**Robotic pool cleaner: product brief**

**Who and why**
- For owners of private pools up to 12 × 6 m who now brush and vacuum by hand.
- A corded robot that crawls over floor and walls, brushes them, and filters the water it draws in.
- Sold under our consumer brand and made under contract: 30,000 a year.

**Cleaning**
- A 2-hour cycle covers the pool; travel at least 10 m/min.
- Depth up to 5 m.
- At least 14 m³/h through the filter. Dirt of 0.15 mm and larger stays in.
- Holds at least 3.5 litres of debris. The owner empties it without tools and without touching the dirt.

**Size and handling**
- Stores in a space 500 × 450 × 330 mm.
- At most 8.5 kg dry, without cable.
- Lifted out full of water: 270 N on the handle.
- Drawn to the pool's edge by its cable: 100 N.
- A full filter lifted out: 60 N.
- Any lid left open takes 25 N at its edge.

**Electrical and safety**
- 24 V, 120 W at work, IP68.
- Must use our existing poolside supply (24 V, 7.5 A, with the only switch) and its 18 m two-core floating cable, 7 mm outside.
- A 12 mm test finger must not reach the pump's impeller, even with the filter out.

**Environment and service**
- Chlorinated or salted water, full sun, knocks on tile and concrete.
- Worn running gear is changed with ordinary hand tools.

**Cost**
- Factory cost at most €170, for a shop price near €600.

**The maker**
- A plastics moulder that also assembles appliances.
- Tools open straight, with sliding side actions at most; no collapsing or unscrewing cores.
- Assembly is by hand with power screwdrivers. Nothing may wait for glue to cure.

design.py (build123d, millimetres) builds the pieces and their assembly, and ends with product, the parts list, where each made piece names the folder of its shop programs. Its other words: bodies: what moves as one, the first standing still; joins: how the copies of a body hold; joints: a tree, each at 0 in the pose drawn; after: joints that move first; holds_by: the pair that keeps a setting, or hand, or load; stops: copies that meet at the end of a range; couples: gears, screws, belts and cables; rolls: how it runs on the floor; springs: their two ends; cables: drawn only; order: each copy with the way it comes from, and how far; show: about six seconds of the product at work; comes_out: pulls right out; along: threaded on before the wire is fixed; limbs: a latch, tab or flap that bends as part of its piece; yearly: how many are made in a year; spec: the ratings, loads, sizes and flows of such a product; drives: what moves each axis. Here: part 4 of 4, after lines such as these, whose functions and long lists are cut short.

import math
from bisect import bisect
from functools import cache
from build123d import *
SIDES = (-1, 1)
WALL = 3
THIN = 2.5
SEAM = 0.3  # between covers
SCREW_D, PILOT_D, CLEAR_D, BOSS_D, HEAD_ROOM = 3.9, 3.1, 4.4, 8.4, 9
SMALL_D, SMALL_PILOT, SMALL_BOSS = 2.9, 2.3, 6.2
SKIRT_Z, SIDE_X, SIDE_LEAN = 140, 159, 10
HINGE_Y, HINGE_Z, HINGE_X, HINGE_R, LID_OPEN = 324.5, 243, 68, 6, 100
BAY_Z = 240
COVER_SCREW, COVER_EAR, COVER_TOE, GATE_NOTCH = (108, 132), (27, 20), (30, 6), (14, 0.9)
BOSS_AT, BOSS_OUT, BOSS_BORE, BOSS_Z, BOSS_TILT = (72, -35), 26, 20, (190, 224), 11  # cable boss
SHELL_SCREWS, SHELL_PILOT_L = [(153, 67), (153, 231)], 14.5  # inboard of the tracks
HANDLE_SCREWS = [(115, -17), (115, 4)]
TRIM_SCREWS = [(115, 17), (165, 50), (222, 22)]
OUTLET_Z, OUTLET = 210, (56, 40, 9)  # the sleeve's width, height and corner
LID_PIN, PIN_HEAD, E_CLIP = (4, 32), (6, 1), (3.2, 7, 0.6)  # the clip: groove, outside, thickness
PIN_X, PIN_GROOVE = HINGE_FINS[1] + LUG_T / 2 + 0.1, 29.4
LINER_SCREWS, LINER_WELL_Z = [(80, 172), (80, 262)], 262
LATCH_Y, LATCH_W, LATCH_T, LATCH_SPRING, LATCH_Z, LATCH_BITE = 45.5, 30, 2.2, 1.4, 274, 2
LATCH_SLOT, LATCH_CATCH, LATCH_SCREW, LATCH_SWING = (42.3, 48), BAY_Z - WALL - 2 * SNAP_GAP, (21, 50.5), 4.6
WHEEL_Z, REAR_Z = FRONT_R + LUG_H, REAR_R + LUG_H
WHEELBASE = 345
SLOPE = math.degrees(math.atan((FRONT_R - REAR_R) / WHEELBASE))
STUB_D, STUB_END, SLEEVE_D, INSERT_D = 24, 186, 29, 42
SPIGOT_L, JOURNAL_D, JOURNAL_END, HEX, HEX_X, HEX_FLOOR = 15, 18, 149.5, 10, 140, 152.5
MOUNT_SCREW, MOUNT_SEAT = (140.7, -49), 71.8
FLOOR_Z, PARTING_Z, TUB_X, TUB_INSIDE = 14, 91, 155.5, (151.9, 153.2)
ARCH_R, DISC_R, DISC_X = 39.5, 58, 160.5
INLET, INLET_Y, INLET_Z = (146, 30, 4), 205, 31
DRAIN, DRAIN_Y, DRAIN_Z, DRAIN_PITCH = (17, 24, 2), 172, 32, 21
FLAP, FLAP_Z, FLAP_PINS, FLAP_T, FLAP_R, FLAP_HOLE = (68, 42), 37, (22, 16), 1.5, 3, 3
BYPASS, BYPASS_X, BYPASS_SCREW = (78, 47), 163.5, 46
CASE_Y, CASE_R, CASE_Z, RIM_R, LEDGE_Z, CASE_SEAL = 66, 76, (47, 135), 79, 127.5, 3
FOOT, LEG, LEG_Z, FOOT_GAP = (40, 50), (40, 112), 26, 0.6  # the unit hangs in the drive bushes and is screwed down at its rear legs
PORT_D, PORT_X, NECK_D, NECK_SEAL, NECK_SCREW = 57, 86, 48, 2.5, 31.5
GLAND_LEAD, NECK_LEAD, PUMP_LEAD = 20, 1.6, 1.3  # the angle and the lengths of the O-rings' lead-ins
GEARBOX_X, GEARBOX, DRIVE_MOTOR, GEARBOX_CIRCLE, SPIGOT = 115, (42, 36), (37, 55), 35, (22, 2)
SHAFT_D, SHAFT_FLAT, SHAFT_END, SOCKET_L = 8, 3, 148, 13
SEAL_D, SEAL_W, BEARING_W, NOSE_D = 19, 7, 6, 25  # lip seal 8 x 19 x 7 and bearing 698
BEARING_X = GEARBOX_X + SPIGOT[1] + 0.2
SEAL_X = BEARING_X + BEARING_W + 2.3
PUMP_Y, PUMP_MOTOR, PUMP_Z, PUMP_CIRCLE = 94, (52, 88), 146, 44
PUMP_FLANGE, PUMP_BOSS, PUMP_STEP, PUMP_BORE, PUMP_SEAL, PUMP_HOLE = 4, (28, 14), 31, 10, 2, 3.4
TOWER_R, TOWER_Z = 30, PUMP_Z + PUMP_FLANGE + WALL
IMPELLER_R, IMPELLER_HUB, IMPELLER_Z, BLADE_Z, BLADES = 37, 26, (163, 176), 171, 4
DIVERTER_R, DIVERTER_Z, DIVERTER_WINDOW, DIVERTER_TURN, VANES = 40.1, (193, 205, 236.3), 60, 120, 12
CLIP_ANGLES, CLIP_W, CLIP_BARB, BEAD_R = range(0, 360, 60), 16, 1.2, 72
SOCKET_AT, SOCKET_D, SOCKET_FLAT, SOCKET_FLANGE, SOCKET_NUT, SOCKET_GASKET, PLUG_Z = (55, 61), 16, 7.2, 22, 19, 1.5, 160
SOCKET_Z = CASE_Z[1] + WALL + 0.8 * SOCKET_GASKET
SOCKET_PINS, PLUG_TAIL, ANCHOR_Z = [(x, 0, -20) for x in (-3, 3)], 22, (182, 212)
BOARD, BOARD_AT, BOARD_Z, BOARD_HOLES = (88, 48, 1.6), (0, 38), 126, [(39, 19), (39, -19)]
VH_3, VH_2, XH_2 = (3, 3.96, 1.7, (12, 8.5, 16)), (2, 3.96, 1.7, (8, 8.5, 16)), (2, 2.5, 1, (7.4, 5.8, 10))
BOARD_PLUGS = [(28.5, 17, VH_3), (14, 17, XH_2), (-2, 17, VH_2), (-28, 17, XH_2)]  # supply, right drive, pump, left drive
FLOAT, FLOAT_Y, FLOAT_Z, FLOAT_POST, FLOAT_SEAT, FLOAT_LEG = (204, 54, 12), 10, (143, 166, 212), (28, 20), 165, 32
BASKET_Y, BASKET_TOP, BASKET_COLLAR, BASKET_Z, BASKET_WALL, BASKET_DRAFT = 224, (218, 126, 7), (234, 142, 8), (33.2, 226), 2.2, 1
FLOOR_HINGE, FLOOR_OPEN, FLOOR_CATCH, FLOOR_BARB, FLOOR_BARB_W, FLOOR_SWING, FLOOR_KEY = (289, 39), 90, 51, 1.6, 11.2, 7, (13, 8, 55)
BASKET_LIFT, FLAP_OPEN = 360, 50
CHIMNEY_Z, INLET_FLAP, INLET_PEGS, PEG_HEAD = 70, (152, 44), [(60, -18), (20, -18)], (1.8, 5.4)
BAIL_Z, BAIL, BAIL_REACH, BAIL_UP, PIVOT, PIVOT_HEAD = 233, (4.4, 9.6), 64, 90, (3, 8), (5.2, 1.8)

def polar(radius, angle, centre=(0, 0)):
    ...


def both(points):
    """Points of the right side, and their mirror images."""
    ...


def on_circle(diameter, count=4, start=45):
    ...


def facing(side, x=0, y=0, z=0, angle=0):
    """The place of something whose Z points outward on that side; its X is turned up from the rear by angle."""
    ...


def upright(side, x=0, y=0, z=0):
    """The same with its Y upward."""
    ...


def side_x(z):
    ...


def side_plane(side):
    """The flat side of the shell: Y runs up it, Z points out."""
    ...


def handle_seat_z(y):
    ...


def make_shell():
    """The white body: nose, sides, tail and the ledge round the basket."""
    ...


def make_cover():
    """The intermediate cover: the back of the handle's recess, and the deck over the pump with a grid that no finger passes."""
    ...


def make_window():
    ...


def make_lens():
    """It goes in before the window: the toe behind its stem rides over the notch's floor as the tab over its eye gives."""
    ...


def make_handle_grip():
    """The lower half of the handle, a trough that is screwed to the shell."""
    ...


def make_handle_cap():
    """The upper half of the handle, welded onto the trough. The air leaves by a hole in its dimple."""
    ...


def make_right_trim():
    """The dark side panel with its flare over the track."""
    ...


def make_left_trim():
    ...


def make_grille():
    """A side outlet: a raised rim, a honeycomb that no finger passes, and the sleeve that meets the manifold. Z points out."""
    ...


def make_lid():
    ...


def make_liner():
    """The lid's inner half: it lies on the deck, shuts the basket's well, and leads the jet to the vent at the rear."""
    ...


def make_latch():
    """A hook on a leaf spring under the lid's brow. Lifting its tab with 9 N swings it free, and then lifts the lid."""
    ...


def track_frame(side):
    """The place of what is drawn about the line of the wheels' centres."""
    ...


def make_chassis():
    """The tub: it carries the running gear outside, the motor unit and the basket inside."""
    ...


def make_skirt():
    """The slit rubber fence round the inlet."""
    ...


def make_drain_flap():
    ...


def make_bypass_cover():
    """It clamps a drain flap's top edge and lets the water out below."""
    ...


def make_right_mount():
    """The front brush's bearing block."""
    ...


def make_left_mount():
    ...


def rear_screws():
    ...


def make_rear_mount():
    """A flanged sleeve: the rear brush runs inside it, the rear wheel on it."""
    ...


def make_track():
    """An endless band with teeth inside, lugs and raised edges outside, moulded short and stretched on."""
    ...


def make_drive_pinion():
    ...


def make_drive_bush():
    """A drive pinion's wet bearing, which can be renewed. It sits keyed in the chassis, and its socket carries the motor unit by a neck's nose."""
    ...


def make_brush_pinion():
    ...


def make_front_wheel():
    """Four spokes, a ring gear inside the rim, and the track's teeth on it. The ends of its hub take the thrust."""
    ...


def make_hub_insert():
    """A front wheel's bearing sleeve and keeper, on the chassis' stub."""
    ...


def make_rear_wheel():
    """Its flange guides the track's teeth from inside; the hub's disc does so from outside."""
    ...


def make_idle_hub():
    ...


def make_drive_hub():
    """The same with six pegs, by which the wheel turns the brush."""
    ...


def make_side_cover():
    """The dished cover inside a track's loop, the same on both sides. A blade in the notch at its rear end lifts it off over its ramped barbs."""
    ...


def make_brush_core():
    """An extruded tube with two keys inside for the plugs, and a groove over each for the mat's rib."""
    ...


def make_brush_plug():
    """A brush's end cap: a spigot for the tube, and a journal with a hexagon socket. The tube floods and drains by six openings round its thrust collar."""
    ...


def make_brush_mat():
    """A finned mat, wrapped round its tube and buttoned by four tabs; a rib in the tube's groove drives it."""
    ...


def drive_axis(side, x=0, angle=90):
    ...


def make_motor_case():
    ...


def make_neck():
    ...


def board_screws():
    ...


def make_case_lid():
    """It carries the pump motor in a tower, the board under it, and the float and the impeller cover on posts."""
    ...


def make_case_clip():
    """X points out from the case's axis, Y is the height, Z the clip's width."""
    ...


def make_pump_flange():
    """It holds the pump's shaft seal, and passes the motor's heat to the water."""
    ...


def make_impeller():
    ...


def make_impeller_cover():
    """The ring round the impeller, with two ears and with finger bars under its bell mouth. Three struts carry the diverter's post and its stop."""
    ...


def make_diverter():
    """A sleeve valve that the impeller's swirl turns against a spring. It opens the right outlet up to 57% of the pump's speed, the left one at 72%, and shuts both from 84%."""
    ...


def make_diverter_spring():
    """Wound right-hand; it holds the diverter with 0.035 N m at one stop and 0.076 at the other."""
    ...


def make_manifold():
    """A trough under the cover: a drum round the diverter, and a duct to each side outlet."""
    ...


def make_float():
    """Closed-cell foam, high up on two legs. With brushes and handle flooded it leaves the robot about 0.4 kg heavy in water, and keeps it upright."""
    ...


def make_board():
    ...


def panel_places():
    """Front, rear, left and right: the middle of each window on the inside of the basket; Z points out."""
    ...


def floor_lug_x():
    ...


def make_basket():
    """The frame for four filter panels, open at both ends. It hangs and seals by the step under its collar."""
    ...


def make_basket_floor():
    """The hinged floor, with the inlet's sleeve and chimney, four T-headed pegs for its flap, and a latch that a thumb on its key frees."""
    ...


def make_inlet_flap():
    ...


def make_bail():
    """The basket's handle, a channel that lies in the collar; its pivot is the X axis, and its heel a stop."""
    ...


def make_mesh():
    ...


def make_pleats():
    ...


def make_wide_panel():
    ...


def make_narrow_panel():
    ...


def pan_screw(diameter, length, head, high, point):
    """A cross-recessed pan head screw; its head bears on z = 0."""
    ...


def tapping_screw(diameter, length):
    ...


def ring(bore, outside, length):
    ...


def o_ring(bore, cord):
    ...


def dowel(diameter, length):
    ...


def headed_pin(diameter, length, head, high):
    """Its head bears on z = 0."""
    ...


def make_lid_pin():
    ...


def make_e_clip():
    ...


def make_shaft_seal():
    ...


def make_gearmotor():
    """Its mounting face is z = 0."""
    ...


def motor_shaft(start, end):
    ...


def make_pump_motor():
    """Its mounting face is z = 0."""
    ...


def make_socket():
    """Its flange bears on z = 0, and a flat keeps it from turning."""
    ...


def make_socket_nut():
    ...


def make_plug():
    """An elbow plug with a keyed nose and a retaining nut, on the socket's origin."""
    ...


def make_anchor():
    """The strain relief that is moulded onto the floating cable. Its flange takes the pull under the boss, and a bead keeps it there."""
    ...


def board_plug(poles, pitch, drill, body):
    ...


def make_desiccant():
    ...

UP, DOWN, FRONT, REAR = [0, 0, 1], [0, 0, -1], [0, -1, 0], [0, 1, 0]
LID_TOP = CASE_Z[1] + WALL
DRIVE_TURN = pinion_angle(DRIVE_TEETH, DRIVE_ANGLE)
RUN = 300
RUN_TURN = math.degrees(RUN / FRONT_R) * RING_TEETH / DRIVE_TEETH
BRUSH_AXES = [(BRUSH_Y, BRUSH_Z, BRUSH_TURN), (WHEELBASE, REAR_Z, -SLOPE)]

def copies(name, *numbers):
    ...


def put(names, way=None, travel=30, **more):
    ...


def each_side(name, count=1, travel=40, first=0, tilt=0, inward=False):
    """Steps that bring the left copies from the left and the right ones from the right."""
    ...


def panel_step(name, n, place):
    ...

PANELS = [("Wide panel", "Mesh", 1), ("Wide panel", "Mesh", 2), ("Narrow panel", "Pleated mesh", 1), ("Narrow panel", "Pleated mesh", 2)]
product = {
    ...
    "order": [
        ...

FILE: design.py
        {"group": "basket", "steps": [
            put("Basket-1"), *(panel_step(name, n, place) for (name, _, n), place in zip(PANELS, panel_places())),
            put("@basket floor", DOWN, 50), *each_side("Basket pin", travel=20), put("Basket handle-1", UP), *each_side("Handle pin", travel=20),
        ]},
        put("@basket", UP, 270),
        {"group": "lid", "steps": [
            put("Lid-1"), put("Lid latch-1", DOWN), put(copies("Latch screw", 1, 2), DOWN),
            put("Lid liner-1", DOWN, 60), put(copies("Liner screw", 1, 2, 3, 4), DOWN, 40),
        ]},
        put("@lid", UP, 70), *each_side("Lid pin", travel=40), put(copies("Lid pin clip", 1, 2), DOWN, 12),
    ],
    "show": [
        {"move": {"impeller": 720, "diverter": DIVERTER_TURN, "inlet flap": FLAP_OPEN}, "seconds": 0.4},
        {"move": {"roll": RUN, "left pinion": RUN_TURN, "right pinion": RUN_TURN, "impeller": 3600}, "seconds": 2, "steady": True},
        {"move": {"roll": 0, "left pinion": 0, "right pinion": 0, "impeller": 7200}, "seconds": 2, "steady": True},
        {"move": {"diverter": 0, "inlet flap": 0, "lid latch": LATCH_SWING}, "seconds": 0.3},
        {"move": {"lid": LID_OPEN}, "seconds": 0.9},
        {"move": {"basket handle": BAIL_UP}, "seconds": 0.4},
        {"move": {"basket": 280}, "seconds": 1},
    ],
    "spec": {
        "size": [400, 451, 295], "grams": 7500, "volts": 24, "watts": 120, "ip": 68,
        "loads": [
            {"on": "Handle grip-1", "newtons": 270, "way": UP, "at": [0, -40, 262]},  # lifted out, full of water
            {"on": "Cable anchor-1", "newtons": 100, "way": UP, "at": [*BOSS_AT, ANCHOR_Z[1]]},  # drawn to the pool's edge by its cable
            {"joint": "lid", "newtons": 25},
            {"on": "Basket handle-1", "newtons": 60, "way": UP},  # a basket full of wet sand and leaves
        ],
    },
}

if __name__ == "__main__":
    under = Rot(180, 0, 0)
    board = Pos(*BOARD_AT, BOARD_Z) * Rot(0, 180, 0)
    headers = {kind: [board * Pos(-x, y, BOARD[2]) * board_plug(*kind) for x, y, its in BOARD_PLUGS if its == kind] for kind in (VH_3, VH_2, XH_2)}
    pump, socket = Pos(0, PUMP_Y, 0), Pos(*SOCKET_AT, SOCKET_Z)
    front_brush, rear_brush = ([facing(side, 0, *axis) for side in SIDES] for axis in BRUSH_AXES)
    rear_arms = [facing(side, 0, WHEELBASE, REAR_Z, 180 - SLOPE) for side in SIDES]
    drains = [upright(side, y=DRAIN_Y, z=FLAP_Z) for side in SIDES]
    short, middle, long, small = tapping_screw(SCREW_D, 13), tapping_screw(SCREW_D, 16), tapping_screw(SCREW_D, 25), tapping_screw(SMALL_D, 9.5)
    shaft_screw, sealing_screw = pan_screw(4, 12, 8, 3.1, (3.1, 0.5)), pan_screw(3, 12, 5.6, 2.4, (2.3, 0.4))
    track, front_wheel, rear_wheel, insert, side_cover = make_track(), make_front_wheel(), make_rear_wheel(), make_hub_insert(), make_side_cover()
    core, plug, pinion, rear_mount = make_brush_core(), make_brush_plug(), make_drive_pinion(), make_rear_mount()
    cup, gearmotor, seal, clip, grille = make_neck(), make_gearmotor(), make_shaft_seal(), make_case_clip(), make_grille()
    shaft, basket_pin, handle_pin = motor_shaft(GEARBOX_X - 12, SHAFT_END), dowel(*PIVOT), headed_pin(*PIVOT, *PIVOT_HEAD)
    mat, bush, lid_pin, e_clip = make_brush_mat(), make_drive_bush(), make_lid_pin(), make_e_clip()
    assembly = Compound(children=[
        Pos() * make_chassis(),  # Chassis-1
        Pos() * make_shell(),  # Shell-1
        Pos() * make_cover(),  # Intermediate cover-1
        Pos() * make_handle_grip(),  # Handle grip-1
        Pos() * make_handle_cap(),  # Handle cap-1
        Pos() * make_window(),  # Window-1
        Pos() * make_lens(),  # Lens-1
        side_plane(-1) * make_left_trim(),  # Left trim-1
        side_plane(1) * make_right_trim(),  # Right trim-1
        *[upright(side, side_x(OUTLET_Z), PUMP_Y, OUTLET_Z) * grille for side in SIDES],  # Outlet grille
        Pos() * make_lid(),  # Lid-1

        Pos() * make_liner(),  # Lid liner-1
        Pos() * make_latch(),  # Lid latch-1
        *[upright(side, PIN_X, HINGE_Y, HINGE_Z) * lid_pin for side in SIDES],  # Lid pin
        *[upright(side, PIN_X - PIN_GROOVE - E_CLIP[2], HINGE_Y, HINGE_Z) * e_clip for side in SIDES],  # Lid pin clip
        Pos() * make_skirt(),  # Suction skirt-1
        *[place * Pos(0, 0, TUB_X) * make_drain_flap() for place in drains],  # Drain flap
        *[place * make_bypass_cover() for place in drains],  # Bypass cover
        Pos() * make_left_mount(),  # Left mount-1
        Pos() * make_right_mount(),  # Right mount-1
        *[place * rear_mount for place in rear_arms],  # Rear mount
        *[track_frame(side) * track for side in SIDES],  # Track
        *[track_frame(side) * front_wheel for side in SIDES],  # Front wheel
        *[track_frame(side) * insert for side in SIDES],  # Hub insert
        *[track_frame(side) * side_cover for side in SIDES],  # Side cover
        *[place * rear_wheel for place in rear_brush],  # Rear wheel
        rear_brush[0] * make_idle_hub(),  # Idle hub-1
        rear_brush[1] * make_drive_hub(),  # Drive hub-1
        *[drive_axis(side) * bush for side in SIDES],  # Drive bush
        *[drive_axis(side, angle=DRIVE_TURN) * pinion for side in SIDES],  # Drive pinion
        front_brush[0] * make_brush_pinion(),  # Brush pinion-1
        *[facing(1, 0, *axis) * core for axis in BRUSH_AXES],  # Brush core
        *[facing(1, 0, *axis) * Rot(0, 0, 90) * mat for axis in BRUSH_AXES],  # Brush mat
        *[place * plug for place in front_brush + rear_brush],  # Brush plug
        Pos() * make_motor_case(),  # Motor case-1
        Pos() * make_case_lid(),  # Case lid-1
        Pos(0, CASE_Y, CASE_Z[1] - 0.62 * CASE_SEAL) * o_ring(145, CASE_SEAL),  # Case seal-1
        *[Pos(0, CASE_Y, 0) * Rot(0, 0, angle) * Rot(90, 0, 0) * clip for angle in CLIP_ANGLES],  # Case clip
        *[drive_axis(side) * cup for side in SIDES],  # Neck
        *[drive_axis(side, PORT_X - NECK_LEAD - 0.66 * NECK_SEAL) * o_ring(NECK_D, NECK_SEAL) for side in SIDES],  # Neck seal
        *[drive_axis(side, GEARBOX_X) * gearmotor for side in SIDES],  # Gearmotor
        *[drive_axis(side, angle=DRIVE_TURN) * shaft for side in SIDES],  # Gearmotor shaft
        *[drive_axis(side, BEARING_X) * ring(12, SEAL_D, BEARING_W) for side in SIDES],  # Bearing outer ring
        *[drive_axis(side, BEARING_X) * ring(SHAFT_D, 11.5, BEARING_W) for side in SIDES],  # Bearing inner ring
        *[drive_axis(side, SEAL_X) * seal for side in SIDES],  # Shaft seal
        pump * Pos(0, 0, PUMP_Z + PUMP_BOSS[1] - SEAL_W) * seal,  # Shaft seal-3
        pump * Pos(0, 0, PUMP_Z) * make_pump_motor(),  # Pump motor-1
        pump * motor_shaft(PUMP_Z - PUMP_MOTOR[1] + 4, IMPELLER_Z[1]),  # Pump rotor-1
        pump * Pos(0, 0, PUMP_Z) * make_pump_flange(),  # Pump flange-1
        pump * Pos(0, 0, PUMP_Z + PUMP_FLANGE + PUMP_LEAD + 0.67 * PUMP_SEAL) * o_ring(PUMP_BOSS[0], PUMP_SEAL),  # Flange seal-1
        pump * make_impeller(),  # Impeller-1
        pump * make_impeller_cover(),  # Impeller cover-1
        pump * make_diverter_spring(),  # Diverter spring-1
        pump * make_diverter(),  # Diverter-1
        pump * make_manifold(),  # Manifold-1
        Pos() * make_float(),  # Float-1
        board * make_board(),  # Control board-1
        *headers[VH_3],  # Board supply plug
        *headers[VH_2],  # Board plug
        *headers[XH_2],  # Board drive plug
        socket * make_socket(),  # Supply socket-1
        Pos(*SOCKET_AT, (LID_TOP + SOCKET_Z - SOCKET_GASKET) / 2) * ring(SOCKET_D, SOCKET_FLANGE, SOCKET_GASKET),  # Socket gasket-1
        Pos(*SOCKET_AT, CASE_Z[1]) * make_socket_nut(),  # Socket nut-1
        socket * make_plug(),  # Supply plug-1
        Pos(*BOSS_AT) * make_anchor(),  # Cable anchor-1
        Pos(-45, 85, CASE_Z[0] + WALL) * make_desiccant(),  # Desiccant-1
        Pos() * make_basket(),  # Basket-1
        Pos() * make_basket_floor(),  # Basket floor-1
        Pos(0, INLET_Y - 3, CHIMNEY_Z) * make_inlet_flap(),  # Inlet flap-1
        Pos(0, BASKET_Y, BAIL_Z) * make_bail(),  # Basket handle-1
        *[facing(side, floor_lug_x() + SEAM + 4 - PIVOT[1], *FLOOR_HINGE) * basket_pin for side in SIDES],  # Basket pin
        *[facing(side, BASKET_COLLAR[0] / 2 + SEAM, BASKET_Y, BAIL_Z) * handle_pin for side in SIDES],  # Handle pin
        *[place * make_wide_panel() for place in panel_places()[:2]],  # Wide panel
        *[place * make_mesh() for place in panel_places()[:2]],  # Mesh
        *[place * make_narrow_panel() for place in panel_places()[2:]],  # Narrow panel
        *[place * make_pleats() for place in panel_places()[2:]],  # Pleated mesh
        *[drive_axis(side) * Pos(*at, GEARBOX_X + WALL) * sealing_screw for side in SIDES for at in on_circle(GEARBOX_CIRCLE)],  # Sealing screw
        *[pump * Pos(*at, TOWER_Z) * sealing_screw for at in on_circle(PUMP_CIRCLE)],  # Sealing screw
        *[drive_axis(side, SHAFT_END + WALL) * shaft_screw for side in SIDES],  # Shaft screw
        pump * Pos(0, 0, IMPELLER_Z[1] + WALL) * shaft_screw,  # Shaft screw-3
        *[side_plane(side) * Pos(side * y, up, -WALL * polar(1, SIDE_LEAN)[0]) * under * short for side in SIDES for y, up in TRIM_SCREWS],  # Trim screw
        *[place * Pos(*at, BYPASS_X + THIN) * short for place in drains for at in both([(BYPASS_SCREW, 6)])],  # Bypass screw
        *[place * Pos(*at, DISC_X + THIN) * small for place in rear_arms for at in rear_screws()],  # Rear mount screw
        *[Pos(*at, BAY_Z + THIN) * short for at in both([COVER_SCREW])],  # Cover screw
        *[drive_axis(side) * Pos(*at, PORT_X + WALL) * short for side in SIDES for at in both([(NECK_SCREW, 0)])],  # Neck screw
        *[Pos(*at, FLOAT_SEAT) * ring(5.3, 15, 1.2) for at in both([FLOAT_POST])],  # Float washer
        *[Pos(*at, FLOAT_SEAT + 1.2) * short for at in both([FLOAT_POST])],  # Float screw
        *[Pos(*at, LINER_WELL_Z - THIN) * under * short for at in both(LINER_SCREWS)],  # Liner screw
        *[Pos(*at, SKIRT_Z - WALL) * under * middle for at in both(SHELL_SCREWS)],  # Shell screw
        *[Pos(*at, MOUNT_SEAT) * under * middle for at in both([MOUNT_SCREW])],  # Mount screw
        *[Pos(*at, LEG_Z - THIN) * under * middle for at in both([LEG])],  # Leg screw
        *[Pos(x, y, handle_seat_z(y)) * under * middle for x, y in both(HANDLE_SCREWS)],  # Handle screw
        *[facing(side, STUB_END + THIN, 0, WHEEL_Z) * middle for side in SIDES],  # Wheel screw
        *[place * Pos(0, 0, HEX_FLOOR) * long for place in front_brush[:1] + rear_brush],  # Brush screw
        *[Pos(*at, LATCH_Z - 2) * under * small for at in both([LATCH_SCREW])],  # Latch screw
        *[Pos(*at, BOARD_Z - BOARD[2]) * under * small for at in board_screws()],  # Board screw
    ])
